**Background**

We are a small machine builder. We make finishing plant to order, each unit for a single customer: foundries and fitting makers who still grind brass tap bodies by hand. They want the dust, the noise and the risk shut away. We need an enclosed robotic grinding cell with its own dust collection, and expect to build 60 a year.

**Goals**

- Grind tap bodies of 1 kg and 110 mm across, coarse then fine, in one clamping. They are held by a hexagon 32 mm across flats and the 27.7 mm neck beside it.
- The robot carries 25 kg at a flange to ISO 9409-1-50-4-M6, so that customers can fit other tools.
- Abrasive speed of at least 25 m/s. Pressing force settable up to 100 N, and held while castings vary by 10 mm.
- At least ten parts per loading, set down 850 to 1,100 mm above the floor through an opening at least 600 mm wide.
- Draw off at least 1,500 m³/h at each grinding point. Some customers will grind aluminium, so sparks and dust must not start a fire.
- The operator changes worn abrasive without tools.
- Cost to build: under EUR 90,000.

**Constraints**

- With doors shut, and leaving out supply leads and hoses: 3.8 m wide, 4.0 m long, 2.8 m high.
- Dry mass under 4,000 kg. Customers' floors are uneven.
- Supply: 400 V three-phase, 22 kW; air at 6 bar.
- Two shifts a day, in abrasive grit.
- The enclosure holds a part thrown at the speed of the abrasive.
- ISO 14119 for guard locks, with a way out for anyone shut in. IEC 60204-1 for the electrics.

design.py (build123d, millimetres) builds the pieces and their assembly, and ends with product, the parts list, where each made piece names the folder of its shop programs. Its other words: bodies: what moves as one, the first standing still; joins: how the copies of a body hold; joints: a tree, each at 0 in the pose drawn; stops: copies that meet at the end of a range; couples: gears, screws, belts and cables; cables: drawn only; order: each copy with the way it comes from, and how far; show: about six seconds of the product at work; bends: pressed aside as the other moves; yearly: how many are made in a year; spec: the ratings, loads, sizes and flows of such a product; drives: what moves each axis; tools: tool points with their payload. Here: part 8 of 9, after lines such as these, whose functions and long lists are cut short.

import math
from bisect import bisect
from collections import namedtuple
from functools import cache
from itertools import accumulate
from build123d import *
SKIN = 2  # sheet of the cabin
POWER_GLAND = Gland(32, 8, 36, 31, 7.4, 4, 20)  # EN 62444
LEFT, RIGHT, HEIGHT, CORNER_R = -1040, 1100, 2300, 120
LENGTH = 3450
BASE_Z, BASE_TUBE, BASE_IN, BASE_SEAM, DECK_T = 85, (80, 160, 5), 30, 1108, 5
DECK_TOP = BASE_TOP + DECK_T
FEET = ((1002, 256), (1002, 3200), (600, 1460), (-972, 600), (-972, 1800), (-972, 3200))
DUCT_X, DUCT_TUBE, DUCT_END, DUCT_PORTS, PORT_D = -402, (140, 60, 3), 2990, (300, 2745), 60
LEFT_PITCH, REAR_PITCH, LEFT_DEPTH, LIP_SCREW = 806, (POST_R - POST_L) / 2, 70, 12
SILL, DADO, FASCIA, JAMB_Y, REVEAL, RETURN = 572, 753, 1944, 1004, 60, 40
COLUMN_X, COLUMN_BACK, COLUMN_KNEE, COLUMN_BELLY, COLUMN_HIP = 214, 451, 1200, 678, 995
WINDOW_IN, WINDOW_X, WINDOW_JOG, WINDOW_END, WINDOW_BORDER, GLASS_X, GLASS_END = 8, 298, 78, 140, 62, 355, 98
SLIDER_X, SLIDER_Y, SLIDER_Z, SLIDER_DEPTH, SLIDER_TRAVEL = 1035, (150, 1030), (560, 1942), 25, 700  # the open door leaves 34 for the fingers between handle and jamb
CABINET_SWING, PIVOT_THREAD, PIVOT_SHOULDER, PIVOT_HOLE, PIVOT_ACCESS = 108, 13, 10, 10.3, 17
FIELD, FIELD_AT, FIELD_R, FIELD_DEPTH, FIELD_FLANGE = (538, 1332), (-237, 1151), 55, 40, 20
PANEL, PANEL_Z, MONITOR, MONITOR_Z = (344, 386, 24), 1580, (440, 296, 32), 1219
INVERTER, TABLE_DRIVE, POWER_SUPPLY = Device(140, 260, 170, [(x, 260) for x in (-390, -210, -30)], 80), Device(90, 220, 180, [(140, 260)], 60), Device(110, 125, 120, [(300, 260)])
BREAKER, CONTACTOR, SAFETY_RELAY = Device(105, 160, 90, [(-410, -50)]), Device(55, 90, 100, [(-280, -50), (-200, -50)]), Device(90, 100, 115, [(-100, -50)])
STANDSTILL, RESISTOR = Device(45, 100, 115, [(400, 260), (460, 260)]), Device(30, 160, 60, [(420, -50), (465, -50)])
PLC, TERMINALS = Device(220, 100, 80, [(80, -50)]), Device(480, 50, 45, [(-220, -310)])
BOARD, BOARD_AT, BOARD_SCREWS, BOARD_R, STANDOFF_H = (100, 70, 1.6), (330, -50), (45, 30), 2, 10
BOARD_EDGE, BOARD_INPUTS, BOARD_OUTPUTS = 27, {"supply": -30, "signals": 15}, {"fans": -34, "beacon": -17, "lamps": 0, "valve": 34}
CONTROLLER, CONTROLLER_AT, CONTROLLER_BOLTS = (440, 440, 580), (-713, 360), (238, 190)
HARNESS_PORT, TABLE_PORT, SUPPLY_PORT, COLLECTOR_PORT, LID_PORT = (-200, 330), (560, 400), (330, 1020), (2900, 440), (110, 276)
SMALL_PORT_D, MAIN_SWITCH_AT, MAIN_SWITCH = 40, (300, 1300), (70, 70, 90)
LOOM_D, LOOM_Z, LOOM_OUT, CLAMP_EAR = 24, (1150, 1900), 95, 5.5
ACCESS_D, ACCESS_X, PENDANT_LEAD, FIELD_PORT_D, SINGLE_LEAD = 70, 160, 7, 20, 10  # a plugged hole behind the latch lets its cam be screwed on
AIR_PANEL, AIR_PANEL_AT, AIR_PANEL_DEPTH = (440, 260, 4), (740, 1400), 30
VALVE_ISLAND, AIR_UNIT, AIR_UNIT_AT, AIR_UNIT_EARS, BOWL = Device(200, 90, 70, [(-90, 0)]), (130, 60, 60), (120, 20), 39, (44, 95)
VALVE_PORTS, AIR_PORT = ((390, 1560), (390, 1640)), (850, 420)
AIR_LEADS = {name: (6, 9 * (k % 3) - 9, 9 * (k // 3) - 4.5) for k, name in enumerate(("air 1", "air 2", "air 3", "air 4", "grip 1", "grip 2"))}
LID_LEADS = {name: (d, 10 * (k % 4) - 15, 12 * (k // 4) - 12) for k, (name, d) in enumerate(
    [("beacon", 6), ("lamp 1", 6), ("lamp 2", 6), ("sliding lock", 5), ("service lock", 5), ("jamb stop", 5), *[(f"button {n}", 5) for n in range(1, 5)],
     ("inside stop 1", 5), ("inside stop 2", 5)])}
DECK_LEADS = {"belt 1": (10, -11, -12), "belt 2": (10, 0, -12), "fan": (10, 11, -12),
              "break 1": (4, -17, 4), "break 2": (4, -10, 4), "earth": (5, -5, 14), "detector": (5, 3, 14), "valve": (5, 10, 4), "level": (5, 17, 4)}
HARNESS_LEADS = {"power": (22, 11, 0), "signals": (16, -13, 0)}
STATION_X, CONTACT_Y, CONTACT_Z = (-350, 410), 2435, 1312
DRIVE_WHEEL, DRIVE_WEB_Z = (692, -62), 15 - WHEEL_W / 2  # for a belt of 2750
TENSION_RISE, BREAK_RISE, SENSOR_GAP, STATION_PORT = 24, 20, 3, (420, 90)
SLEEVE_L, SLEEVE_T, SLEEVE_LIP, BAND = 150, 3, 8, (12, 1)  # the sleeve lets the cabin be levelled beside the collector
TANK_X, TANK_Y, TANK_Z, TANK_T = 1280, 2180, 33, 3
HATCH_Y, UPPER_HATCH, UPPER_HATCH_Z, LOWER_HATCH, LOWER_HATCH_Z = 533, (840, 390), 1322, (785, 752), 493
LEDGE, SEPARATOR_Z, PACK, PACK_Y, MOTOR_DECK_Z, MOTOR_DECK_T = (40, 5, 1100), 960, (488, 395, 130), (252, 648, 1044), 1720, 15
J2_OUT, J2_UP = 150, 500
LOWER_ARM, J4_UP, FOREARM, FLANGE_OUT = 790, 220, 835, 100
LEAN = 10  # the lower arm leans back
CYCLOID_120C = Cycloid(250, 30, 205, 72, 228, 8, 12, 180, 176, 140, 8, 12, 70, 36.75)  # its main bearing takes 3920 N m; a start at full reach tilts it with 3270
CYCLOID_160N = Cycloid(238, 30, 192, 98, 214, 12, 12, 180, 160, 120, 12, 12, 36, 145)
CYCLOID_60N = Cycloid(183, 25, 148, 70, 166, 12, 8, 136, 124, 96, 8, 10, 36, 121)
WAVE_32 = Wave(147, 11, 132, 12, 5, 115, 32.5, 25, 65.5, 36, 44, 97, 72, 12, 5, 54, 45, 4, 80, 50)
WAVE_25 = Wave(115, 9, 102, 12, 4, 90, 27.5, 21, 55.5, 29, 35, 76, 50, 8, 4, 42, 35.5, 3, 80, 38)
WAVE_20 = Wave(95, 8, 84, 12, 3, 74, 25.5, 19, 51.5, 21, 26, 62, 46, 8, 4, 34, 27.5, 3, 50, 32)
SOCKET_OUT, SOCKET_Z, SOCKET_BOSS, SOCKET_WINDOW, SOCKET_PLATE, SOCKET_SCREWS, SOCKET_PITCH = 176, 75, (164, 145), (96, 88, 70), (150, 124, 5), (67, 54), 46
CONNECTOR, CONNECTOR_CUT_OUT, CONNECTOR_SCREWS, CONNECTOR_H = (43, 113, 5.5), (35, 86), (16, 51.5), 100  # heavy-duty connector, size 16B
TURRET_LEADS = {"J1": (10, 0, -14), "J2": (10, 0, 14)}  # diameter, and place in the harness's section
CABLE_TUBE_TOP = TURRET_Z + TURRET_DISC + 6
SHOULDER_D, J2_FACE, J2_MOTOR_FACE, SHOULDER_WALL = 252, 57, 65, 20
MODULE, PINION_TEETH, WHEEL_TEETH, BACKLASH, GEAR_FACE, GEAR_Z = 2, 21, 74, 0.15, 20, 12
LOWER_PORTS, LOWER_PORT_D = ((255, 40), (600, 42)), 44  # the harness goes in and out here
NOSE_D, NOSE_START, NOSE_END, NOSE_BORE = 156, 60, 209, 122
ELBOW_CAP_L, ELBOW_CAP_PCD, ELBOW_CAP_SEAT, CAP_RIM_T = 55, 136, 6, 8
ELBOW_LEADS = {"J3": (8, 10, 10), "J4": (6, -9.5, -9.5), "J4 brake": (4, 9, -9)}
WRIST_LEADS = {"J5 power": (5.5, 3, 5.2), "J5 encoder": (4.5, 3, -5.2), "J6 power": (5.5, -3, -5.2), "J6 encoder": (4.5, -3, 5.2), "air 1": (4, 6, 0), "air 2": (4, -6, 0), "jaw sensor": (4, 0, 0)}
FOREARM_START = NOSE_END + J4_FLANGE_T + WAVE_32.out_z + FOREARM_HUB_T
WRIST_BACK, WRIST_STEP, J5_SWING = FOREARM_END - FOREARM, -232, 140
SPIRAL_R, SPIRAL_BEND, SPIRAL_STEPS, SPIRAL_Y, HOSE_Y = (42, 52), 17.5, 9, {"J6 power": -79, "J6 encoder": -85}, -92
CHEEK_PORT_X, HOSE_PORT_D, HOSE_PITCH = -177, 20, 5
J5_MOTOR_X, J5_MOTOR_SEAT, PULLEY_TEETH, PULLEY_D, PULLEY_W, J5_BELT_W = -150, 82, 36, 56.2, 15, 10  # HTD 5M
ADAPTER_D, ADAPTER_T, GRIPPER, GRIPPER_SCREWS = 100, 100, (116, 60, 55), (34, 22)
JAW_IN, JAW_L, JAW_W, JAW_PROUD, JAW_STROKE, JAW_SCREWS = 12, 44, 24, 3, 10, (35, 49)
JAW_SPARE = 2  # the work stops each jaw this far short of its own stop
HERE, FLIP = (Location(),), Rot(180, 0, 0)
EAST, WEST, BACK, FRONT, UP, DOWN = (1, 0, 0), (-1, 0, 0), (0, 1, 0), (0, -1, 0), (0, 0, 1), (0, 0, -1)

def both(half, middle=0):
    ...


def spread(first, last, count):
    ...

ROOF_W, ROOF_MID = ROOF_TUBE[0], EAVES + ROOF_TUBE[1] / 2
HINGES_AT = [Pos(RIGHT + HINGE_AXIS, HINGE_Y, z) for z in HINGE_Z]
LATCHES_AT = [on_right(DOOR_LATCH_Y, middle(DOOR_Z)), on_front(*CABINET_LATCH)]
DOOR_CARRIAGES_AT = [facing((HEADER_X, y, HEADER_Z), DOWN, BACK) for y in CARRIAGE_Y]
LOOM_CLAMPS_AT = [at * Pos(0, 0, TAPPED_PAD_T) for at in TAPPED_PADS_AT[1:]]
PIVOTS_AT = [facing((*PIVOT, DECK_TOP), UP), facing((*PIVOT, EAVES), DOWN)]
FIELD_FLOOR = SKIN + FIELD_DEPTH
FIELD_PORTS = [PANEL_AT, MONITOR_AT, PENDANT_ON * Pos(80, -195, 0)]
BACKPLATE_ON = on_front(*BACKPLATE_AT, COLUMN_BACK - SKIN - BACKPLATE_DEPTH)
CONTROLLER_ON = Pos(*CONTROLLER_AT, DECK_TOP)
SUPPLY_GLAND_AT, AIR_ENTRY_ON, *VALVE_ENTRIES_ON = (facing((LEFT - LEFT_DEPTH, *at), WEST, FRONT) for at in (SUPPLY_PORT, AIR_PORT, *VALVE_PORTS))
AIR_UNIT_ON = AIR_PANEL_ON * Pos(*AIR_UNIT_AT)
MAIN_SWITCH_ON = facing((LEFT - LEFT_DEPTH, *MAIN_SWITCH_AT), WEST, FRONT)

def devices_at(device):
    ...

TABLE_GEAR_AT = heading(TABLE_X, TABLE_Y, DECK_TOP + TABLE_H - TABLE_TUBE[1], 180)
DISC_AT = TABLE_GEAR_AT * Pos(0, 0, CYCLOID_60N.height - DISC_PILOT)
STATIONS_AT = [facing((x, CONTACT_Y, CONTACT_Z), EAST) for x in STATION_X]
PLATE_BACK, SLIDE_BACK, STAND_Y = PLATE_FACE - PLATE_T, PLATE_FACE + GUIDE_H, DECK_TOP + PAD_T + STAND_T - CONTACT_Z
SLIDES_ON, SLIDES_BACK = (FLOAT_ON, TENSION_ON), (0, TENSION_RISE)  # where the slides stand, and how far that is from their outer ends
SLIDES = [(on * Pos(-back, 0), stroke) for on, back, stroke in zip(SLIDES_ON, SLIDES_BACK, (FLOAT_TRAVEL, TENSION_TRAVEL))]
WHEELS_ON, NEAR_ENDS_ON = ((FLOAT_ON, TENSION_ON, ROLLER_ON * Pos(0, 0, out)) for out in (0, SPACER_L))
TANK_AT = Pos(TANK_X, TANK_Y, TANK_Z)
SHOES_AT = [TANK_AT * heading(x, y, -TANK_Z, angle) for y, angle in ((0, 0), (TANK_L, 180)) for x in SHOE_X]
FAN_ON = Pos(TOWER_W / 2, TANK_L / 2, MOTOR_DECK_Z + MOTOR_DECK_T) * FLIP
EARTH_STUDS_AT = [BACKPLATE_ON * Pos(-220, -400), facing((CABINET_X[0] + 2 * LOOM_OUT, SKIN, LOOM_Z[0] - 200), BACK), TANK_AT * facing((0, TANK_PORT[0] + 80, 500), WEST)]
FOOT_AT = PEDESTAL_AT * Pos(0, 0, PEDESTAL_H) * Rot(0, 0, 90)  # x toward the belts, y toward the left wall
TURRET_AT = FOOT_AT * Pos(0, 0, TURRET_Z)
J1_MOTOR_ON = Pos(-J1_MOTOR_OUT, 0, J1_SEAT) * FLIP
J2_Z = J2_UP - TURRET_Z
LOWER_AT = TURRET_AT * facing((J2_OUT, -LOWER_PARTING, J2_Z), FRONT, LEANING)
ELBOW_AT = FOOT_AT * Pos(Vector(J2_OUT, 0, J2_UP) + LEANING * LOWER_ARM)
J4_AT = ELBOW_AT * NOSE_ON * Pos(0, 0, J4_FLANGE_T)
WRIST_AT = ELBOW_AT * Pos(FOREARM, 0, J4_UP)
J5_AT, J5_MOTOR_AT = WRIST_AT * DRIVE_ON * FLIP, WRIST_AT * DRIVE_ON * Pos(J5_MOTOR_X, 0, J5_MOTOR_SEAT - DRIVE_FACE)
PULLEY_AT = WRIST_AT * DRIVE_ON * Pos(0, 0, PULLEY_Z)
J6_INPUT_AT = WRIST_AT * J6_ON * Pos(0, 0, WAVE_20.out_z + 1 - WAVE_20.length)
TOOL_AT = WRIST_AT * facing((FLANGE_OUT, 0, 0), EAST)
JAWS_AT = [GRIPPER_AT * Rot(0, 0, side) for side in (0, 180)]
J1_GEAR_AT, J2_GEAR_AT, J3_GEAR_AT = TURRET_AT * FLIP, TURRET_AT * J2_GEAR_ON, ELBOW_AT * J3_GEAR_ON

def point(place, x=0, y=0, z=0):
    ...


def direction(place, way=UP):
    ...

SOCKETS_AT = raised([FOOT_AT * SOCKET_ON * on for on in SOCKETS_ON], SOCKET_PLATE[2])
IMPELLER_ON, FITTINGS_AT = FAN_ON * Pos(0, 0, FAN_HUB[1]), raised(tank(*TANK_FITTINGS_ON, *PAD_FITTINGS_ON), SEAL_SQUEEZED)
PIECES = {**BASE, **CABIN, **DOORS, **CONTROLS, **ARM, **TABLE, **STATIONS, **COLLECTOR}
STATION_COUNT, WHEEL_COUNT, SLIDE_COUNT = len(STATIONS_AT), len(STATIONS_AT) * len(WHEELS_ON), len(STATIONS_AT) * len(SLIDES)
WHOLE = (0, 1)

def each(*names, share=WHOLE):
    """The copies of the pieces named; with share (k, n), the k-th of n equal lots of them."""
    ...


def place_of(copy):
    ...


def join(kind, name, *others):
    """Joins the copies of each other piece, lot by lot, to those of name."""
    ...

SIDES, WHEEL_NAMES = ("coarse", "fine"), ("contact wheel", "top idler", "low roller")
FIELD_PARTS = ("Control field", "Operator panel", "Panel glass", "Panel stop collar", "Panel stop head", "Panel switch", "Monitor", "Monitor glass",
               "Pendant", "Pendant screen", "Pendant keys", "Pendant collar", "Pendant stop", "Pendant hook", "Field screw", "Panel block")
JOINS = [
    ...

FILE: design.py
    *join("weld", "Dip plate", "Basin wall", "Tower wall"), *join("weld", "Scrubber hood", "Basin wall", "Tower wall", "Far wall"), *join("weld", "Separator blank", "Inlet wall", "Tower wall"),
    *join("weld", "Tower wall", "Basin wall", "Wing wall", "Ledge-2", "Ledge-4", "Fan deck", "Eye block-2", "Rinse pipe", "Deck brace"),
    *join("weld", "Ledge-1", "Deck brace"), *join("weld", "Fan deck", "Deck brace"),
    *join("weld", "Wing wall", "Basin wall", "Tank floor", "Far wall", "Wing partition", "Eye block-3", "Eye block-4"),
    *join("weld", "Basin wall", "Shoe-1", "Shoe-2"), *[["Far wall-1", shoe, "weld"] for shoe in ("Shoe-3", "Shoe-4")], *join("weld", "Shoe", "Shoe side"), *join("weld", "Far wall", "Fitting pad"),
    *join("weld", "Tank lid", "Tower rim", "Wing rim", "Back rim"),
    *join("weld", "Impeller back", "Fan hub", "Impeller blade"), *join("weld", "Impeller shroud", "Impeller blade"),
    *[[pack, ledge, "rests"] for pack in each("Separator") for ledge in ("Ledge-3", "Ledge-4")],
    *join("glue", "Tower wall", "Upper gasket", "Lower gasket"), *join("press", "Rinse pipe", "Pipe plug"),
    *join("glue", "Lower hatch", "Sight pane", "Flush pull-3", "Flush pull-4"), *join("glue", "Upper hatch", "Flush pull-1", "Flush pull-2"),
]


# ---------------------------------------------------------------- joints and drives

def joint(kind, name, on, moves, place, way=UP, span=None, **more):
    return {"name": name, "type": kind, "on": on, "moves": moves, "at": point(place), "axis": direction(place, way), **({"range": list(span)} if span else {}), **more}


def hinge(name, on, moves, place, way=UP, span=None, **more):
    return joint("hinge", name, on, moves, place, way, span, **more)


def rotor(name, on, place):
    return hinge(name, on, name, place)


def geared(rotor_name, axis, name, ratio):
    return {"follows": rotor_name, "drive": axis, "ratio": ratio, "between": [f"{name} input-1", f"{name} output-1"], "unit": True}


def servo_drive(axis, name, rated, peak, speed):
    return {"joint": axis, "by": each("J4 stator", "J4 rotor") if name == "J4" else each(f"{name} motor", f"{name} motor shaft"), "rated": rated, "peak": peak, "speed": speed, "brake": True}


# The belt ends the tensioner's way out; it follows the float further, and has all of its 40 once the belt is off
SLIDE_SPANS = [(0, stroke - back) for back, (_, stroke) in zip(SLIDES_BACK, SLIDES)]
JAW_TRAVEL = JAW_STROKE - JAW_SPARE


def station_joints(side, at):
    carriers = (f"{side} float", f"{side} tensioner", "frame")
    return [rotor(f"{side} drive wheel", "frame", at * Pos(*DRIVE_WHEEL)),
            *[joint("slide", name, "frame", name, at * on, EAST, span) for name, on, span in zip(carriers, SLIDES_ON, SLIDE_SPANS)],
            *[rotor(f"{side} {name}", carrier, at * on) for name, carrier, on in zip(WHEEL_NAMES, carriers, WHEELS_ON)]]


# The ranges of J1 to J6 are the arm's own. In the cabin, the controller's safe zones keep it off the walls, the stations and its own foot.
JOINTS = [
    hinge("J1", "frame", "turret", TURRET_AT, span=(-170, 170)),
    hinge("J2", "turret", "lower arm", TURRET_AT * Pos(J2_OUT, 0, J2_Z), BACK, (LEAN - 100, LEAN + 160)),
    hinge("J3", "lower arm", "elbow", ELBOW_AT, BACK, (-210, 90)),
    hinge("J4", "elbow", "forearm", J4_AT, span=(-200, 200)),
    hinge("J5", "forearm", "hand", WRIST_AT, BACK, both(J5_SWING)),
    hinge("J6", "hand", "flange", TOOL_AT, span=(-360, 360)),
    *[joint("slide", f"jaw {k + 1}", "flange", f"jaw {k + 1}", at * Pos(0, 0, GRIPPER[2]), EAST, (0, JAW_TRAVEL)) for k, at in enumerate(JAWS_AT)],
    rotor("J1 wheel", "turret", TURRET_AT), rotor("J1 rotor", "turret", TURRET_AT * J1_MOTOR_ON * FLIP), rotor("J2 rotor", "turret", J2_GEAR_AT),
    rotor("J3 rotor", "elbow", J3_GEAR_AT), rotor("J4 rotor", "elbow", J4_AT), rotor("J5 pulley", "forearm", PULLEY_AT), rotor("J5 rotor", "forearm", J5_MOTOR_AT),
    rotor("J6 rotor", "hand", J6_INPUT_AT),
    hinge("turntable", "frame", "turntable", DISC_AT, span=(-180, 180)), rotor("table rotor", "frame", TABLE_GEAR_AT),
    *[entry for side, at in zip(SIDES, STATIONS_AT) for entry in station_joints(side, at)],
    rotor("impeller", "frame", TANK_AT * FAN_ON),
    joint("slide", "sliding door", "frame", "sliding door", DOOR_CARRIAGES_AT[0], EAST, (0, SLIDER_TRAVEL)),
    hinge("service door", "frame", "service door", HINGES_AT[0], span=(0, 90), after={"service latch": 90}),
    hinge("service latch", "service door", "service latch", LATCHES_AT[0], span=(0, 90), holds_by=["Latch handle-1", "Latch housing-1"]),
    hinge("cabinet door", "frame", "cabinet door", PIVOTS_AT[0], DOWN, (0, CABINET_SWING), after={"cabinet latch": 90}),
    hinge("cabinet latch", "cabinet door", "cabinet latch", LATCHES_AT[1], span=(0, 90), holds_by=["Latch handle-2", "Latch housing-2"]),
]

STOPS = [{"joint": name, "at": value, "between": list(pair)} for name, value, *pair in (
    ("sliding door", 0, "Door lug-2", "Door buffer-1"), ("sliding door", SLIDER_TRAVEL, "Sliding door-1", "Door buffer-2"),
    ("service door", 0, "Service door-1", "Latch keeper-1"), ("service door", 90, "Door leaf-1", "Post leaf-1"),
    ("cabinet door", 0, "Cabinet door-1", "Column wall-1"), ("cabinet door", CABINET_SWING, "Cabinet door-1", "Cabinet side-1"),
    *[(f"{door} latch", end, f"Latch handle-{k}", f"Latch housing-{k}") for k, door in enumerate(("service", "cabinet"), 1) for end in (0, 90)],
    *[stop for k in (1, 2) for stop in ((f"jaw {k}", 0, f"Finger-{k}", "Workpiece-1"), (f"jaw {k}", JAW_TRAVEL, f"Jaw-{k}", "Gripper-1"))],
    *[(f"{side} float", end, f"Float rod-{k}", f"Float cylinder-{k}") for k, side in enumerate(SIDES, 1) for end in SLIDE_SPANS[0]],
    *[(f"{side} tensioner", end, *pair) for k, side in enumerate(SIDES, 1)
      for end, pair in zip(SLIDE_SPANS[1], ((f"Idler-{k}", f"Abrasive belt-{k}"), (f"Tension rod-{k}", f"Tension cylinder-{k}")))])]

COUPLES = [
    geared("J1 wheel", "J1", "J1", CYCLOID_120C.ratio),
    {"follows": "J1 rotor", "drive": "J1 wheel", "ratio": -WHEEL_TEETH / PINION_TEETH, "between": ["J1 pinion-1", "J1 wheel-1"]},
    geared("J2 rotor", "J2", "J2", -CYCLOID_160N.ratio), geared("J3 rotor", "J3", "J3", CYCLOID_60N.ratio), geared("J4 rotor", "J4", "J4", -WAVE_32.ratio),
    geared("J5 pulley", "J5", "J5", -WAVE_25.ratio),
    {"follows": "J5 rotor", "drive": "J5 pulley", "between": ["Motor pulley-1", "Reducer pulley-1"], "belt": "J5 belt-1"},
    geared("J6 rotor", "J6", "J6", -WAVE_20.ratio), geared("table rotor", "turntable", "Table", CYCLOID_60N.ratio),
    *[{"follows": f"{side} {name}", "drive": f"{side} drive wheel", "between": [rim, f"Drive wheel-{k}"], "belt": f"Abrasive belt-{k}"}
      for k, side in enumerate(SIDES, 1) for name, rim in zip(WHEEL_NAMES, (f"Contact tyre-{k}", f"Idler-{k}", f"Low roller-{k}"))],
]

MOTOR_DRIVE = {"rated": 13.6, "peak": 30, "speed": 2800 * 6}
DRIVES = [
    servo_drive("J1", "J1", 980, 2450, 195), servo_drive("J2", "J2", 1500, 3900, 175), servo_drive("J3", "J3", 600, 1500, 180),
    servo_drive("J4", "J4", 105, 300, 360), servo_drive("J5", "J5", 63, 137, 360), servo_drive("J6", "J6", 25, 56, 550),
    servo_drive("turntable", "Table", 600, 1500, 90),
    *[{"joint": f"jaw {k}", "by": ["Gripper-1", f"Jaw-{k}"], "rated": 500, "peak": 500, "speed": 60} for k in (1, 2)],
    *[{"joint": f"{side} drive wheel", "by": [f"Belt motor-{k}", f"Belt motor shaft-{k}"], **MOTOR_DRIVE} for k, side in enumerate(SIDES, 1)],
    *[{"joint": f"{side} {slide}", "by": [f"{name} cylinder-{k}", f"{name} rod-{k}"], "rated": 480, "peak": 480, "speed": 100}
      for k, side in enumerate(SIDES, 1) for slide, name in (("float", "Float"), ("tensioner", "Tension"))],
    {"joint": "impeller", "by": each("Fan motor", "Fan motor shaft"), **MOTOR_DRIVE},
]


# ---------------------------------------------------------------- order of assembly

def start(*names, share=WHOLE):
    return [{"put": each(*names, share=share)}]


def lay(way, travel, *names, share=WHOLE):
    """One step for each piece named; all come from the same way."""
    return [{"put": each(name, share=share), "from": list(way), "travel": travel} for name in names]


def carry(name, *legs):
    """A step along several straight moves, given from its place outward."""
    return [{"put": each(name), "path": [list(leg) for leg in legs]}]


def mount(travel, *names, share=WHOLE):
    """The pieces of one unit, each along its own z; a negative travel comes from -z."""
    ways = {}
    for copy in each(*names, share=share):
        ways.setdefault(tuple(direction(place_of(copy), UP if travel > 0 else DOWN)), []).append(copy)
    return [{"put": lot, "from": list(way), "travel": abs(travel)} for way, lot in ways.items()]


def screw(*names, share=WHOLE):
    return [step for name in names for step in mount(int(PIECES[name].entry["bought"].split("x")[-1]) + 5, name, share=share)]


def singly(steps):
    return [{**step, "put": [copy]} for step in steps for copy in step["put"]]


def group(name, way, travel, *steps):
    """What is built aside and then brought in, from one way or along a path of several."""
    move = {"from": list(way), "travel": travel} if travel else {"path": [list(leg) for leg in way]}
    return [{"group": name, "steps": [step for lot in steps for step in lot]}, {"put": [f"@{name}"], **move}]


def parts_of(name):
    return (f"{name} reducer", f"{name} output", f"{name} input")


def motor_steps(name, travel, share=WHOLE):
    return mount(-travel, f"{name} motor", f"{name} motor shaft", share=share) + screw(f"{name} motor screw", share=share)


def nut_steps(name, share=WHOLE):
    """The nuts behind a motor's flange come in past its fins."""
    legs = ((0, 0, 20), (70, 0, 0), (0, 0, 400))
    return [step for copy in each(f"{name} motor nut", share=share) for step in carry(copy, *[direction(place_of(copy), leg) for leg in legs])]


def latch_steps(k):
    lot = (k, 2)
    return mount(40, "Latch housing", "Latch handle", share=lot) + screw("Latch screw", share=lot)


def clamp_steps(name):
    return mount(20, f"{name} pane strip") + screw(f"{name} pane screw")


def station_steps(k):
    lot, side, steps = (k, STATION_COUNT), SIDES[k], []
    for j, name in enumerate(("Float", "Tension")):
        slide, wheel = (2 * k + j, SLIDE_COUNT), (3 * k + j, WHEEL_COUNT)
        along = direction(STATIONS_AT[k] * SLIDES[j][0], EAST)
        steps += lay(along, 130, "Slide carriage", share=slide)
        steps += group(f"{side} {name.lower()} slide", EAST, 200, start("Slide plate", share=slide), mount(30, "Slide axle", share=slide), mount(20, "Axle washer", share=wheel),
                       screw("Axle screw", share=wheel), [{"put": each(f"{name} cylinder", f"{name} rod", share=lot), "from": along, "travel": 20}])
    low = (3 * k + 2, WHEEL_COUNT)
    steps += screw("Slide screw", "Cylinder screw", share=lot) + mount(20, "Lock-up valve", share=lot) + mount(20, "Rocker washer", share=lot)
    steps += group(f"{side} tracker", EAST, 200, start("Tracking plate", share=lot), mount(30, "Fixed axle", share=lot), mount(20, "Axle washer", share=low), screw("Axle screw", share=low))
    steps += screw("Tracking screw", share=lot) + mount(40, "Tracking knob", share=lot) + mount(150, "Slide hood", share=lot) + screw("Hood screw", share=lot)
    for j, rim in enumerate((f"Contact core-{k + 1}", f"Idler-{k + 1}", f"Low roller-{k + 1}")):
        wheel = (3 * k + j, WHEEL_COUNT)
        steps += group(f"{side} {WHEEL_NAMES[j]}", EAST, 200, start(rim), mount(120, "Contact tyre", share=lot) if j == 0 else [],
                       mount(-30, "Far inner ring", "Far outer ring", share=wheel), mount(190, "Bearing spacer", share=wheel), mount(110, "Second spacer", share=lot) if j == 2 else [],
                       mount(30, "Near inner ring", "Near outer ring", share=wheel))
    return group(f"{side} station", UP, 2400,
                 start("Station foot", share=lot), lay(UP, 50, "Station plate", share=lot), lay(WEST, 220, "Gusset", share=lot), lay(EAST, 50, "Belt guard", share=lot),
                 motor_steps("Belt", 80, lot), nut_steps("Belt", lot), lay(EAST, 200, "Drive wheel", "Wheel washer", share=lot), screw("Wheel screw", share=lot),
                 lay(EAST, 200, "Slide rail", "Belt switch", share=lot), screw("Slide rail screw", "Belt switch screw", share=lot), steps,
                 mount(30, "Hub cap", share=lot), screw("Hub screw", share=lot), lay(EAST, 200, "Abrasive belt", share=lot))


BASE_STEPS = [
    *start("Left rail"), *lay(EAST, 100, "Cross rail", "Short rail", "Long rail"), *lay(FRONT, 200, "Front rail"), *lay(BACK, 200, "Rear rail"), *lay(UP, 200, "Base corner"),
    *lay(UP, 200, "Front joist", "Middle joist", "Rear joist"),
    *lay(DOWN, 100, "Foot pad", "Cable duct"), *mount(50, "Duct cap"), *lay(UP, 100, "Front deck", "Middle deck", "Rear deck", "Arm pad", "Station pad"), *mount(260, "Table pad"),
    *[step for k in range(len(FEET)) for step in group(f"foot {k + 1}", DOWN, 60, start(f"Levelling foot-{k + 1}"), lay(UP, 70, f"Foot nut-{k + 1}"))],
    *mount(30, "Vent cover", "Jack cover"), *screw("Base cover screw"),
]
DUST_STEPS = [
    *start("Dust duct"), *lay(UP, 120, "Duct splitter", "Duct lid"), *mount(30, "Duct end"), *lay(UP, 30, "Hopper side"), *lay(BACK, 30, "Hopper back"), *lay(FRONT, 150, "Hopper front"),
]
FRAME_STEPS = [
    *group("dust duct", UP, 100, DUST_STEPS), *lay(UP, 2100, "Wall post", "Column post", "Lock post", "Hinge post", "Side post", "Left corner post", "Right corner post", "Column wall"), *lay(FRONT, 100, "Tapped pad-2"),
    *group("column back", UP, 2100, start("Column back"), mount(50, "Backplate"), mount(50, "Earth stud-1")),
    *lay(FRONT, 100, "Hinge land"), *lay(UP, 100, "Column lid"), *mount(100, "Cabinet side"), *mount(30, "Air panel"), *lay(FRONT, 50, "Gasket land"),
    *lay(UP, 2100, "Corner skirt", "Sill-1", "Jamb"), *group("window frame", UP, 2100, start("Window frame"), mount(20, "Corner pane bar")), *lay(UP, 2100, "Sill-2"),
    *lay(EAST, 250, "Side skirt"), *mount(30, "Clean-out cover"), *screw("Clean-out screw"),
    *carry("Door guide", (-100, 0, 0), (0, 0, 1800)), *lay(BACK, 100, "Latch keeper"),
    *lay(UP, 400, "Corner fascia"), *lay(EAST, 100, "Side fascia"), *lay(UP, 400, "Door header", "Header hanger"),
    *lay(UP, 150, "Left cap", "Right cap", "Front cap", "Rear cap", "Cap corner", "Roof beam"), *lay(WEST, 50, "Cap end"),
    {**carry("Corner pane", (-45, 0, 0), (0, 300, 0), (-30, 0, 0), (0, 600, 0), (-100, 0, 0), (0, 0, 260), (0, 2700, 0))[0],
     "turn": {"at": [RIGHT - WINDOW_IN - SKIN, WINDOW_END - 5, SILL], "axis": list(DOWN), "angle": 7}},
    *singly(carry("Corner pane strip", (0, 250, 0), (0, 0, 1800))), *carry("Corner pane screw", (0, 250, 0), (0, 0, 1800)),
    *group("closing post", [(-150, 0, 0), (0, 200, 0), (0, 0, 1800)], 0, start("Closing post"), mount(30, "Closing seal")), *screw("Closing post screw"),
    *mount(30, "Small grommet-1", "Harness entry", "Deck entry", "Lead entry", "Air entry", "Lid entry"),
]
J1_STEPS = [
    *start("Turret"), *lay(DOWN, 60, "J1 seal"), *mount(20, "O-ring 180", "O-ring 110-1", "O-ring 110-2"), *mount(20, "Grease nipple-1", "Grease nipple-2", "J1 vent plug"),
    *group("J1 gear", DOWN, 60, start(*parts_of("J1")), lay(UP, 40, "J1 wheel"), screw("J1 wheel screw")), *screw("J1 reducer screw"), *mount(30, "J1 dowel"),
    *group("J1 drive", UP, 400, start("J1 motor", "J1 motor shaft"), lay(DOWN, 50, "J1 pinion"), screw("Pinion set screw")), *screw("J1 motor screw"),
    *mount(220, *parts_of("J2")), *screw("J2 reducer screw"), *mount(30, "J2 dowel"), *motor_steps("J2", 150), *mount(20, "J1 grease plug", "J2 grease plug"),
]
J4_STEPS = [
    *start(*parts_of("J4")), *mount(20, "J4 dowel"), *group("J4 rotor", FRONT, 30, start("J4 shaft"), mount(-100, "J4 rotor")), *screw("J4 shaft screw"),
    *group("J4 cup", FRONT, 180, start("J4 housing"), mount(120, "J4 wave washer"), mount(120, "J4 inner ring", "J4 outer ring"), mount(100, "J4 stator")),
    *mount(60, "J4 brake", "J4 brake disc"), *screw("J4 brake screw"), *mount(40, "J4 encoder", "J4 encoder ring"), *screw("J4 encoder screw"),
]
WRIST_STEPS = [
    *start("Drive cheek"), *mount(50, *parts_of("J5")), *screw("J5 reducer screw"), *mount(20, "J5 dowel"),
    *group("hand", EAST, 40, start("Hand"), mount(-20, "Centring ring")), *screw("J5 output screw"),
    *motor_steps("J6", 270), *mount(220, "Hand cap"), *screw("Hand cap screw"), *mount(20, "Trunnion"), *screw("Trunnion screw"),
    *group("J6 gear", BACK, 60, start(*parts_of("J6")), mount(-30, "J6 coupling"), screw("J6 coupling screw")), *screw("J6 reducer screw"),
    *group("J5 drive", WEST, 150, start("J5 motor plate"), motor_steps("J5", 40)), *screw("J5 plate screw"), *mount(30, "Motor pulley", "Reducer pulley"), *screw("Pulley screw", "Pulley set screw"),
    {"put": each("J5 belt"), "in_place": "wound"},  # it is lifted over the pulleys' flanges while the motor's plate is slid in
]
ARM_STEPS = [
    *start("Arm foot"), *mount(20, "Arm foot washer"), *lay(UP, 20, "O-ring 110-4"), *lay(UP, 200, "Cable tube"),
    *group("sockets", FRONT, 60, start("Socket plate"), mount(30, "Arm socket"), screw("Socket screw")), *screw("Socket plate screw"),
    *group("turret", UP, 200, J1_STEPS), *screw("J1 output screw"), *lay(UP, 20, "Tube seal"),
    *group("lower arm", EAST, 100, start("Lower arm"), mount(30, "Port seal")), *mount(60, "J2 ring"), *screw("J2 output screw"),
    *group("elbow", WEST, 120, start("Elbow"), mount(80, "O-ring 136", "O-ring 110-3", "Grease nipple-3"),
           mount(200, *parts_of("J3")), screw("J3 reducer screw"), mount(20, "J3 grease plug"), mount(30, "J3 dowel"), motor_steps("J3", 150), mount(160, "J3 cover"), screw("J3 cover screw"),
           group("J4 drive", BACK, 200, J4_STEPS), mount(70, "J4 reducer screw"), mount(30, "Elbow cap"), mount(70, "Elbow cap screw"), mount(30, "Harness seal")),
    *mount(60, "J3 ring"), *screw("J3 output screw"), *mount(30, "J2 cap", "J3 cap"), *screw("Hub cap screw"),
    *group("forearm", BACK, 230, start("Forearm hub"), mount(-40, "Guide tube"), mount(30, "Forearm"), screw("Forearm screw")), *mount(350, "J4 output screw"),
    *lay(BACK, 30, "Wrist housing"), *mount(180, "Wrist screw"), *mount(20, "Cheek dowel"),
    *group("wrist", WEST, 200, WRIST_STEPS), *screw("Drive cheek screw"),
    *group("support", EAST, 40, start("Support cheek"), mount(-20, "J5 wave washer"), mount(-20, "J5 inner ring", "J5 outer ring")), *screw("Support cheek screw"), *mount(30, "Trunnion bush"),
    *mount(50, "Belt cover", "Support cover"), *mount(60, "Cheek cover screw"), *mount(20, "Hose entry"),
    *mount(20, "J6 dowel"), *mount(30, "Tool flange"), *screw("J6 output screw"), *mount(30, "Flange dowel"), *mount(30, "Gripper adapter"), *mount(120, "Adapter screw"),
    *mount(30, "Gripper", "Jaw"), *screw("Gripper screw"), *mount(30, "Finger-1"), *screw("Finger screw", share=(0, 2)),
    *lay(EAST, 30, "Workpiece", "Finger-2"), *screw("Finger screw", share=(1, 2)),
]
TABLE_STEPS = [
    *start("Table foot-1"), *lay(UP, 50, "Table leg-1", "Table leg-2", "Table tie-1", "Table rail", "Table leg-3", "Table leg-4", "Table tie-2"), *lay(DOWN, 50, "Table foot-2"),
    *lay(DOWN, 700, "Gear plate"), *mount(80, "Table panel"), *mount(30, "Apron liner"), *mount(30, "Table apron"), *mount(30, "Table top"), *mount(30, "Apron boss"), *screw("Boss screw"),
    *mount(100, "Table gear seal"), *mount(700, "Table motor seal"), *mount(20, "Table nipple"),
    *group("table gear", UP, 80, start(*parts_of("Table")), mount(20, "Table grease plug")), *screw("Table reducer screw"), *motor_steps("Table", 700),
    *mount(30, "Table dowel"), *mount(30, "Turntable"), *screw("Turntable screw"), *mount(30, "Tray"), *mount(30, "Thumb screw"),
]
COLLECTOR_STEPS = [
    *start("Tank floor"), *lay(UP, 2200, "Inlet wall", "Basin wall", "Far wall", "Wing wall", "Scrubber hood", "Dip plate", "Tower wall", "Wing partition", "Separator blank", "Ledge-3", "Ledge-4"),
    *lay(UP, 700, "Fan deck", "Deck brace", "Ledge-1", "Ledge-2"), *lay(FRONT, 100, "Rinse pipe"), *mount(30, "Tank boss", "Earth stud-3", "Fitting pad"),
    *[step for k, at in enumerate(SHOES_AT) for step in group(f"shoe {k + 1}", direction(at, FRONT), 50, start(f"Shoe-{k + 1}"), lay(direction(at, WEST), 20, f"Shoe side-{2 * k + 1}"),
                                                           lay(direction(at, EAST), 20, f"Shoe side-{2 * k + 2}"))],
    *lay(UP, 80, "Eye block"), *mount(30, "Small grommet-2"), *mount(-30, "Pipe plug"),
    *[step for k, y in enumerate(PACK_Y, 1) for step in carry(f"Separator-{k}", (0, 0, 230), (0, HATCH_Y - y, 0), (900, 0, 0))],
    *group("fan", UP, 700, start("Motor deck"), motor_steps("Fan", 80), nut_steps("Fan"),
           group("impeller", DOWN, 80, start("Impeller back"), lay(UP, 30, "Fan hub"), lay(DOWN, 30, "Impeller blade", "Impeller shroud")), mount(120, "Impeller washer"), screw("Impeller screw")),
    *screw("Motor deck screw"),
    *group("tank cap", UP, 60, start("Tank lid"), lay(DOWN, 40, "Back rim", "Tower rim", "Wing rim")), *mount(30, "Eye bolt"),
    *mount(30, "Fitting seal"), *mount(80, "Drain valve", "Fill valve", "Level switch", "Overflow"), *carry("Fitting nut", (0, -600, 0), (0, 0, 420), (900, 0, 0)),
    *mount(150, "Pipe cover"), *screw("Pipe cover screw"), *mount(30, "Upper gasket", "Lower gasket"),
    *group("upper hatch", EAST, 30, start("Upper hatch"), mount(30, "Flush pull", share=(0, 2))),
    *group("lower hatch", EAST, 30, start("Lower hatch"), mount(30, "Flush pull", share=(1, 2)), mount(30, "Sight pane")), *mount(120, "Hatch screw"),
    *mount(30, "Gas detector", "Detector glass", "Detector probe", "Detector sounder"), *screw("Detector screw"),
]
CONTROL_STEPS = [
    *mount(30, "Outlet filter"), *singly(carry("Outlet filter screw", (250, 0, 0), (0, -500, 0))),
    *mount(450, "Inverter", "Table drive", "Power supply", "Breaker", "Contactor", "Safety relay", "Standstill monitor", "Brake resistor", "PLC", "Terminal row"),
    *screw("Device screw"), *mount(30, "Valve island", "Air unit"), *screw("Air screw"), *mount(20, "Standoff"), *mount(20, "Interface board"), *screw("Board screw"),
    *carry("Controller", (0, 0, 60), (0, -700, 0)), *carry("Controller screw", (0, 0, 70), (0, -700, 0)),
    *mount(30, "Supply gland", "Switch handle"),
    *[step for name in ("Supply gland nut", "Main switch") for step in carry(name, (200, 0, 0), (0, -700, 0))],
    *carry("Loom clamp-2", (0, -10, 0), (20, 0, 0), (0, -100, 0)), *screw("Loom clamp screw", share=(1, 2)), *lay(UP, 30, "Pivot washer"),
    *group("cabinet door", FRONT, 200, start("Cabinet door"), lay(BACK, 60, "Control field", "Door stile", "Door tie"), mount(30, "Tapped pad-1", "Earth stud-2", "Reel pad", "Pivot nut"), mount(50, "Door gasket"),
           mount(30, "Loom clamp-1"), screw("Loom clamp screw", share=(0, 2)), mount(30, "Pendant reel"), screw("Reel screw"),
           mount(80, *FIELD_PARTS[1:3]), mount(80, *FIELD_PARTS[3:5]), mount(80, "Panel switch"), mount(80, *FIELD_PARTS[6:8]),
           mount(80, "Pendant hook", "Pendant bush"), screw("Field screw"), mount(60, "Panel block"),
           mount(60, "Filter fan"), screw("Filter fan screw"), latch_steps(1)),
    *mount(140, "Pivot pin"),
    *[step for name, back in (("Latch cam", 480), ("Cam screw-2", 480), ("Access plug", 30)) for step in carry(name, (0, back, 0), (0, 0, 1200))],
    {"put": each(*FIELD_PARTS[8:13]), "path": [[0, 0, 14], [0, -80, 0]]},
]

DOOR_STEPS = [
    *mount(30, "Door rail"), *mount(150, "Door rail screw"), *lay(BACK, 1500, "Door carriage-1", "Door carriage-2"),
    *mount(30, "Guard switch", "Escape release"), *screw("Guard switch screw"),
    *mount(30, "Legend plate"), *mount(30, "Jamb stop", "Jamb stop head", "Jamb button"), *carry("Contact block", (0, 30, 0), (0, 0, 100), (200, 0, 0)),
    *group("sliding door", [(0, 1200, 0), (-300, 0, 0), (0, 2200, 0)], 0, start("Sliding door"), mount(30, "Door lug"), mount(40, "Sliding pane bar"), mount(40, "Sliding pane"), clamp_steps("Sliding"),
           mount(30, "Strike-2"), screw("Strike screw", share=(1, 2))),
    *screw("Door carriage screw"), *mount(80, "Bow handle"), *mount(200, "Handle screw"),
    *[step for k in (1, 2) for step in group(f"door stop {k}", WEST, 200, start(f"Door stop-{k}"), mount(15, f"Door buffer-{k}"))], *mount(200, "Door stop screw"),
    *mount(70, "Inside stop box"), *screw("Stop box screw"), *mount(30, "Inside stop", "Inside stop head"),
    *mount(30, "Lock panel", "Black panel"), *screw("Panel screw"),
    *group("service door", EAST, 100, start("Service door"), mount(30, "Strike pad"), mount(40, "Service pane bar"), mount(40, "Service pane"), clamp_steps("Service"),
           mount(30, "Strike-1"), screw("Strike screw", share=(0, 2)),
           [{"put": each("Post leaf", "Door leaf"), "from": list(EAST), "travel": 30}],
           screw("Door leaf screw"), mount(15, "Door leaf nut"), latch_steps(0)), *screw("Post leaf screw"), *mount(-10, "Inside handle"), *screw("Cam screw", share=(0, 2)),
]
ORDER = [
    *BASE_STEPS, *FRAME_STEPS, *DOOR_STEPS,
    *carry("Pedestal", (0, 0, 30), (0, 400, 0), (0, 0, 2200)), *mount(20, "Pedestal washer"), *screw("Pedestal screw"), *mount(30, "Foot dowel"),
    *group("arm", [(0, 0, 220), (-460, 0, 0), (0, 2600, 0)], 0, ARM_STEPS), *singly(screw("Arm foot screw"))[1::2],
    *carry("Arm foot screw-1", (0, 0, 70), (0, -200, 0), (0, 0, 2200)), *carry("Arm foot screw-3", (0, 0, 70), (200, 0, 0), (0, 0, 2200)),
    *group("table", UP, 2200, TABLE_STEPS),
    *[step for k, way in enumerate((-200, 300, -200, 300), 1) for step in carry(f"Table screw-{k}", (0, 0, 30), (0, way, 0), (0, 0, 2200))],
    *station_steps(0), *station_steps(1), *singly(screw("Station screw")),
    *group("duct sleeve", EAST, 60, start("Duct sleeve"), mount(SLEEVE_L, "Duct flange"), mount(30, "Sleeve clamp")),
    *group("collector", EAST, 200, COLLECTOR_STEPS), *screw("Duct screw"),
    *CONTROL_STEPS, *mount(50, "Work lamp"), *screw("Work lamp screw"),
    *group("window panel", WEST, 50, start("Window panel"), mount(80, "Side pane bar"), mount(80, "Side pane"), clamp_steps("Side")),
    *mount(50, "Left panel", "Rear panel"), *screw("Wall screw"),
    *group("front roof", UP, 50, start("Front roof"), mount(30, "Beacon"), mount(30, "Beacon nut")), *lay(UP, 50, "Middle roof", "Rear roof"), *screw("Roof screw"),
]


# ---------------------------------------------------------------- cables and hoses

def cable(d, finish, *corners):
    """A cable through corners (body, point), each rounded to four diameters where there is room."""
    points, through = [Vector(*corner[1]) for corner in corners], []
    legs = [b - a for a, b in zip(points, points[1:])]
    mark = lambda k, at, way: through.append([corners[k][0], [round(v, 1) for v in at], [round(v, 3) + 0 for v in way.normalized()]])
    mark(0, points[0], legs[0])
    wants = [0, *(max(4 * d * math.tan(math.radians(a.get_angle(b)) / 2), d) for a, b in zip(legs, legs[1:])), 0]
    for k, (before, after) in enumerate(zip(legs, legs[1:]), 1):
        back = wants[k] * min(1, 0.96 * before.length / (wants[k - 1] + wants[k]), 0.96 * after.length / (wants[k] + wants[k + 1]))
        mark(k, points[k] - before.normalized() * back, before)
        mark(k, points[k] + after.normalized() * back, after)
    mark(len(legs), points[-1], legs[-1])
    return {"d": d, "finish": finish, "through": through}


def run(*points, body="frame", on=Location(), shift=(0, 0, 0)):
    return [(body, point(on * Pos(*shift), *p)) for p in points]


WIRE_Y, WIRE_Z = 190, 1150  # the leads cross the column in front of the devices, and gather at this height
DOOR_WIRE_Y = 110  # and behind the cabinet door here
AIR_WIRE_X, HOSE_X = LEFT - LEFT_DEPTH - AIR_PANEL_DEPTH - 110, LEFT + 90  # the hoses hang before the air panel, and run along the foot of the left wall
LEAD, POWER_LEAD, EARTH, HOSE = "#4a4c50 rubber", "black rubber", "#8fb021 rubber", "#2b62b8 rubber"
MAINS_D = 13  # three cores of 10 mm2


def terminal(kind, x=0, end=-1, k=0):
    """From a terminal of a device out to the plane of the leads."""
    at = point(devices_at(kind)[k], x, end * 0.42 * kind.h, 0.72 * kind.d)
    return run(at, (AIR_WIRE_X, *at[1:]) if kind == VALVE_ISLAND else (at[0], WIRE_Y, at[2]))


def board_terminal(name):
    x, y = (BOARD_INPUTS[name], BOARD_EDGE) if name in BOARD_INPUTS else (BOARD_OUTPUTS[name], -BOARD_EDGE)
    at = point(BACKPLATE_ON * Pos(*BOARD_AT, STANDOFF_H), x, y, BOARD[2])
    return run(at, (at[0], WIRE_Y, at[2]))


def switch_terminal(end):
    return run((0, end * MAIN_SWITCH[1] / 2, -60), (0, end * 120, -60), on=MAIN_SWITCH_ON)


def link(d, finish, one, other):
    return cable(d, finish, *one, *other[::-1])


def down_to(source, x, z):
    return source + run((x, WIRE_Y, WIRE_Z), (x, WIRE_Y, z))


def controller_plug(z):
    """A plug on the controller's side, where a cable of the arm's harness starts."""
    return run((CONTROLLER[0] / 2, 0, z), on=CONTROLLER_ON)


def controller_top(x):
    return run((x, WIRE_Y, DECK_TOP + CONTROLLER[2]), (x, WIRE_Y, WIRE_Z))


def under_deck(name, source):
    """Through the cable duct to the stations."""
    _, dx, dy = DECK_LEADS[name]
    x, low = DUCT_X + dx, BASE_Z - DUCT_TUBE[1] / 2 + dy
    return source + run((x, WIRE_Y, WIRE_Z), (x, DUCT_PORTS[0] + dy, WIRE_Z - 200), (x, DUCT_PORTS[0] + dy, low), (x, DUCT_PORTS[1] + dy, low), (x, DUCT_PORTS[1] + dy, 330 - dy))


def into_the_cell(name, x):
    """From an outlet of the valve island through the left wall, behind the cabinet's partition."""
    _, dx, dy = AIR_LEADS[name]
    _, y, z = point(AIR_ENTRY_ON, dx, dy)
    return terminal(VALVE_ISLAND, x) + run((AIR_WIRE_X, y, z), (HOSE_X + dx, y, z))


def along_the_wall(name, x):
    _, dx, dy = AIR_LEADS[name]
    return into_the_cell(name, x) + run((HOSE_X + dx, AIR_PORT[0] + 200, 280 + dy), (HOSE_X + dx, DUCT_PORTS[1] - 250, 280 + dy), (HOSE_X + dx, DUCT_PORTS[1] + dx, 375 + dy))


def to_station(d, finish, way, k, *points):
    """Across the deck from the end of way, and up behind the station's plate."""
    _, y, z = way[-1][1]
    return cable(d, finish, *way, *run((STATION_X[k] + points[0][2], y, z)), *run((y - CONTACT_Y, *points[0][1:]), *points, on=STATIONS_AT[k]))


def to_air_panel(k, source, *corners):
    y, z = VALVE_PORTS[k]
    return cable(SINGLE_LEAD, LEAD, *source, *run((LEFT + 60, WIRE_Y, z), (LEFT + 60, y, z), (AIR_WIRE_X, y, z)), *corners)


def through_plate(dy, *points):
    return ((STATION_PORT[0], STATION_PORT[1] + dy, PLATE_BACK - 40), (STATION_PORT[0], STATION_PORT[1] + dy, 10), *points)


def to_collector(name, finish, source, *corners):
    d, dx, dy = DECK_LEADS[name]
    y, z = COLLECTOR_PORT[0] + dx / 2, COLLECTOR_PORT[1] + dy / 2
    return cable(d, finish, *under_deck(name, source), *run((900, DUCT_PORTS[1] + dy, 330 - dy), (900, y, z), ((RIGHT + TANK_X) / 2, y, z)), *corners)


def overhead(name, source, *points):
    d, dx, dy = LID_LEADS[name]
    x, y = LID_PORT[0] + dx, LID_PORT[1] + dy
    return cable(d, LEAD, *source, *run((x, WIRE_Y, 1800), (x, y, 2000), (x, y, ROOF_MID), *points))


def over_the_pivot(source):
    """Through the clamp on the post, in a slack bow to the clamp on the cabinet door."""
    door, post = (at * Pos(0, 0, LOOM_D / 2) for at in LOOM_CLAMPS_AT)
    (x0, y0, z0), (x1, y1, z1) = post.position, door.position
    return (source + run((x0, WIRE_Y, z0 + 120), (x0, y0, z0 + 120), (x0, y0, z0 - 80), (x0 + 110, 130, z0 - 250), (x1, DOOR_WIRE_Y, z1 + 230))
            + run((x1, y1, z1 + 110), (x1, y1, z1 - 90), (x1, DOOR_WIRE_Y, z1 - 150), body="cabinet door"))


def to_door(source, x, z, y):
    return over_the_pivot(source) + run((x, DOOR_WIRE_Y, z), (x, y, z), body="cabinet door")


def earth_stud(k, **body):
    return run((0, 0, 70), (0, 0, 20), on=EARTH_STUDS_AT[k], **body)


def out_to_arm(name, finish, source, socket):
    d, dx, dz = HARNESS_LEADS[name]
    x, z, end = HARNESS_PORT[0] + dx, HARNESS_PORT[1] - dz, point(SOCKETS_AT[socket], z=CONNECTOR_H)
    return cable(d, finish, *source, *run((x, CONTROLLER_AT[1], z), (x, COLUMN_BELLY + 80, z), (end[0] + dx / 2, end[1] - 80, end[2] - dz / 2), end))


def up_the_foot(shift, socket=0):
    y = both(SOCKET_PITCH / 2)[socket]
    return run((15 - SOCKET_OUT, y, SOCKET_Z), (-90, y, SOCKET_Z), on=FOOT_AT) + run((0, 0, SOCKET_Z), (0, 0, CABLE_TUBE_TOP), on=FOOT_AT, shift=(*shift[:2], 0))


def up_the_arm(y, z, socket=0):
    """From the foot through the J1 tube and the lower arm into the elbow cap.

    Its bow over the shoulder is 900 long, where J2 needs 845; the loop that hangs under the elbow is 700, where J3 needs 650."""
    shift = (z, y, z)
    (x0, y0), (x1, y1), (j2, j3), high = *LOWER_PORTS, HARNESS_BOWS, J2_Z + SHOULDER_D / 2 + 35
    bow = ((x0 + 60, y0 - 140, -120), (x0, y0, -120), (x0, y0, 0))
    loop = ((x1, y1, 0), (x1, y1, -95), (x1 - 100, y1 - 60, -95), (x1 - 100, y1 - 60, -165), (x1 + 30, y1 + 30, -165))
    return (up_the_foot(shift, socket) + run((0, 0, high), (j2, 0, high), body="turret", on=TURRET_AT, shift=shift)
            + run(*bow, *loop, body="lower arm", on=LOWER_AT, shift=(y, z, 0))
            + run((-j3, 0, -90), (-j3, 0, J4_UP), (NOSE_START - ELBOW_CAP_L + 22, 0, J4_UP), body="elbow", on=ELBOW_AT, shift=shift))


def to_turret(name, *points):
    """Out of the tube's seal in a bow of 600 or more, which takes the twist of J1."""
    d, y, x = TURRET_LEADS[name]
    return cable(d, POWER_LEAD, *up_the_foot((x, y, 0)), *run((x, y, 340), *points, body="turret", on=TURRET_AT))


def in_elbow(*points):
    return run(*points, body="elbow", on=ELBOW_AT)


def to_elbow(name, *points, socket=0):
    d, y, z = ELBOW_LEADS[name]
    return cable(d, POWER_LEAD, *up_the_arm(y, z, socket), *in_elbow(*points))


def in_wrist(*points, body="forearm"):
    return run(*points, body=body, on=WRIST_AT)


def to_wrist(name, *corners):
    d, y, z = WRIST_LEADS[name]
    return cable(d, POWER_LEAD, *up_the_arm(y, z, "power" not in name), *in_wrist((FOREARM_START - FOREARM + 40, y, z), (WRIST_BACK, y, z)), *corners)


def to_j5(name, side):
    return to_wrist(name, *in_wrist((J5_MOTOR_X - 35, -14, side * OUTLET_Z), (J5_MOTOR_X - 8, -14, side * OUTLET_Z)))


def to_j6(name, side):
    """Through the spiral in the support cover and the trunnion, and along the motor.
    The lead is free for 650 between cheek and trunnion; even if the spiral gave nothing, J5 would twist it by only 215 degrees a metre."""
    x, y, z, wide = CHEEK_PORT_X - 1, SPIRAL_Y[name], 2.8 * side, 1 / math.cos(math.pi / 8)
    crank = [Pos(SPIRAL_BEND, SPIRAL_BEND) * Rot(0, 0, angle) * Pos(wide * SPIRAL_BEND, 0) for angle in (-67.5, -22.5, 22.5)]
    coil = [Rot(0, 0, 67.5 + 45 * j) * Pos(wide * r, 0) for j, r in enumerate(spread(*SPIRAL_R, SPIRAL_STEPS))]
    spiral = [(u, y, v + z * (k < len(crank))) for k, (u, v, _) in enumerate(point(Rot(0, 0, 67.5) * at) for at in crank + coil)][::-1]
    return to_wrist(name, *in_wrist((x, -14, 5 * side), (x, y, 5 * side), (-130, y, 5 * side), *spiral[:SPIRAL_STEPS // 2]),
                    *in_wrist(*spiral[SPIRAL_STEPS // 2:], (0, y, z), (0, -33, z), (-59, -33, side * OUTLET_Z), (-59, -8, side * OUTLET_Z), body="hand"))


def to_gripper(name, k):
    """Out of the support cover on the J5 axis, and in a coil round the tool's axis, which opens and closes by a turn with J6."""
    x, z, steps, port = CHEEK_PORT_X - 9, k * HOSE_PITCH, 8 * COIL_TURNS, FLANGE_OUT + ADAPTER_T + 15
    coil = [point(Rot(-45 * j, 0, 0), spread(*COIL_X, steps + 1)[j] + 4.4 * k, -COIL_R / math.cos(math.pi / 8)) for j in range(1, steps)]
    return to_wrist(name, *in_wrist((x, -14, z), (x, HOSE_Y, z), (0, HOSE_Y, z), (0, HOSE_Y - 55, z)), *in_wrist((100, -130, 20 + z), *coil[:steps // 2], body="hand"),
                    *in_wrist(*coil[steps // 2:], (port, -100, 2 * z), (port, -GRIPPER[0] / 2, 2 * z), body="flange"))


WATER_INLET, WATER_OUTLET, PENDANT_PORT = point(FITTINGS_AT[1], z=70), point(FITTINGS_AT[5], z=40), point(FIELD_PORTS[2])
AIR_INLET = point(AIR_UNIT_ON, AIR_UNIT[0] / 2, 0, AIR_UNIT[2] / 2)
HARNESS_BOWS, OUTLET_Z, COIL_R, COIL_X, COIL_TURNS = (250, 130), 25.5, 62, (110, 175), 3
MOTOR_BOX = (DRIVE_WHEEL[0], DRIVE_WHEEL[1] + 164, PLATE_BACK - 124)

# Supply rails
#   400 V three-phase, 50 A: gland, main switch, breaker, terminal row with a fuse for each branch. It feeds the robot controller, the fan's inverter and the power supply, and stays on.
#     The supply's earth core goes from the gland to the row's earth bar. The bar has a lead to the studs of cabin, cabinet door and collector, and a core in each motor's cable.
#   400 V switched, 50 A: two contactors in series, held by the safety relay; it feeds the belts' two inverters and the table drive.
#   24 V, 20 A: the power supply; it feeds PLC, safety relay, standstill monitors, interface board, valve island, panel, monitor, fans, lamps and sensors.
#   Air, 6 bar, all outside the cabinet: filter regulator with dump valve, valve island. Water: a hose to the fill valve, and one from the overflow to the drain.
# Drivers and inputs
#   J1 to J6, with their brakes and encoders: the robot controller (J1 and J2 30 A peak, J3 16 A, J4 8 A, J5 and J6 5 A).
#     J1 to J3 have one hybrid cable each, J4 one for its motor and one for brake and encoder, J5 and J6 one for motor and brake and one for the encoder.
#     The arm's first connector takes the motors' 24 cores; the second takes brakes, encoders, the jaw sensor and, in a pneumatic module, two hoses.
#   Table motor, brake and encoder: the table drive, 16 A peak. Belt motors and fan: one inverter each, 9.5 A; a resistor brakes each belt's 4.3 kJ in 3 s.
#   Jamb buttons, belt sensors, level switches and hydrogen detector: PLC inputs. Beacon, lamps, fans and fill valve: fused outputs of the interface board.
#   Gripper, floats and tensioners: the valve island.
# Safety circuit, in two channels
#   Inputs of the safety relay: panel stop, jamb stop, two inside stops, the pendant's stop and enabling switch by way of the controller, two guard locks, two standstill monitors.
#   A stop button brakes every axis, takes the torque off controller, belts and table, drops both contactors and dumps the air; the gripper's valve keeps the work,
#     and the lock-up valves keep the belts taut, as they do when power or air fails.
#   A door is unlocked only when both belts stand and the torque is off; the service door dumps the air as well. Controller, drives and fan keep their supply meanwhile.
#   After a belt has broken, the doors stay locked for a further 120 s, while its contact wheel runs down.
#   With a door open, the arm moves only on the enabling switch, at 250 mm/s. A guard lock's escape release opens it at any time, and acts as a stop.
#   Shutting a door starts nothing: the circuit is reset at the jamb, from where the cell is in view.
CABLES = [
    cable(POWER_GLAND.cable, POWER_LEAD, *run((-1240, 900, 10), (-1240, SUPPLY_PORT[0], 10), (-1240, *SUPPLY_PORT), (-1015, *SUPPLY_PORT)), *switch_terminal(-1)[::-1]),
    link(MAINS_D, POWER_LEAD, switch_terminal(1) + run((-940, WIRE_Y, 1500)), terminal(BREAKER)),
    link(6, EARTH, run((LEFT - LEFT_DEPTH + POWER_GLAND.thread, *SUPPLY_PORT), (-1060, *SUPPLY_PORT), shift=(0, 0, -7)) + run((-900, WIRE_Y, WIRE_Z)), terminal(TERMINALS, -160)),
    link(6, EARTH, terminal(TERMINALS, -120), earth_stud(0)[::-1]),
    cable(4, EARTH, *over_the_pivot(terminal(TERMINALS, -140)), *earth_stud(1, body="cabinet door")),
    to_collector("earth", EARTH, terminal(TERMINALS, -100), *earth_stud(2)),
    *[cable(d, HOSE, *run((x, LENGTH + 400, d / 2), (x, y + 90, d / 2), (x, y + 90, z), (x, y, z))) for d, (x, y, z) in ((14, WATER_INLET), (24, WATER_OUTLET))],
    cable(10, HOSE, *run((AIR_INLET[0], 900, 5), (AIR_INLET[0], AIR_INLET[1] - 70, 5), (AIR_INLET[0], AIR_INLET[1] - 70, AIR_INLET[2]), AIR_INLET)),
    cable(8, HOSE, *run(*[(-x, 0, AIR_UNIT[2] / 2) for x in (AIR_UNIT[0] / 2, AIR_UNIT_AT[0] - VALVE_ISLAND.places[0][0] - VALVE_ISLAND.w / 2)], on=AIR_UNIT_ON)),
    link(MAINS_D, POWER_LEAD, terminal(BREAKER, end=1), terminal(TERMINALS, -220, 1)),
    link(12, POWER_LEAD, terminal(TERMINALS, -200), controller_top(-660)),
    link(7, POWER_LEAD, terminal(TERMINALS, -200, 1), terminal(POWER_SUPPLY, -40)),
    link(8, POWER_LEAD, terminal(TERMINALS, -180, 1), terminal(INVERTER, -50, k=2)),
    link(MAINS_D, POWER_LEAD, terminal(TERMINALS, -160, 1), terminal(CONTACTOR)),
    link(MAINS_D, POWER_LEAD, terminal(CONTACTOR, end=1), terminal(CONTACTOR, end=1, k=1)),
    link(MAINS_D, POWER_LEAD, terminal(CONTACTOR, k=1), terminal(TERMINALS, -40, 1)),
    *[link(8, POWER_LEAD, terminal(TERMINALS, 20 * k, 1), terminal(INVERTER, -50, k=k)) for k in range(2)],
    link(8, POWER_LEAD, terminal(TERMINALS, 60, 1), terminal(TABLE_DRIVE, -30)),
    *[link(6, POWER_LEAD, terminal(INVERTER, -25, k=k), terminal(RESISTOR, 0, 1, k)) for k in range(2)],
    link(6, LEAD, terminal(POWER_SUPPLY, 40), terminal(TERMINALS, 160, 1)),
    link(5, LEAD, terminal(TERMINALS, 180, 1), terminal(PLC, -100)),
    link(5, LEAD, terminal(TERMINALS, 200, 1), terminal(SAFETY_RELAY)),
    link(5, LEAD, terminal(TERMINALS, 220, 1), board_terminal("supply")),
    link(6, LEAD, terminal(PLC, 100, 1), board_terminal("signals")),
    to_air_panel(0, terminal(PLC, 100), *terminal(VALVE_ISLAND, 80, 1)[::-1]),
    link(6, LEAD, terminal(PLC, -80), controller_top(-600)),
    *[link(5, LEAD, terminal(PLC, 20 * k - 100, 1), terminal(kind, 30, k=k % 3)) for k, kind in enumerate((INVERTER, INVERTER, INVERTER, TABLE_DRIVE))],
    # The safety circuit in the cabinet
    link(8, LEAD, terminal(SAFETY_RELAY, -36), controller_top(-720)),
    link(5, LEAD, terminal(SAFETY_RELAY, 36), terminal(PLC, -90)),
    to_air_panel(1, terminal(SAFETY_RELAY, 27), *run(*[(-AIR_UNIT[0] / 4, AIR_UNIT[1] / 2 + up, AIR_UNIT[2] / 2) for up in (150, 35)], on=AIR_UNIT_ON)),
    *[link(4, LEAD, terminal(SAFETY_RELAY, 8 * k - 40, 1), terminal(CONTACTOR, 18, 1, k)) for k in range(2)],
    *[link(5, LEAD, terminal(SAFETY_RELAY, 8 * k - 24, 1), terminal(kind, 40, k=k % 2)) for k, kind in enumerate((INVERTER, INVERTER, TABLE_DRIVE))],  # safe torque off
    *[link(5, POWER_LEAD, terminal(INVERTER, 12, k=k), terminal(STANDSTILL, 0, 1, k)) for k in range(2)],
    *[link(5, LEAD, terminal(SAFETY_RELAY, 8 * k, 1), terminal(STANDSTILL, k=k)) for k in range(2)],
    # On the cabinet door
    cable(7, LEAD, *to_door(terminal(PLC, -50), FIELD_AT[0], PANEL_Z, FIELD_FLOOR)),
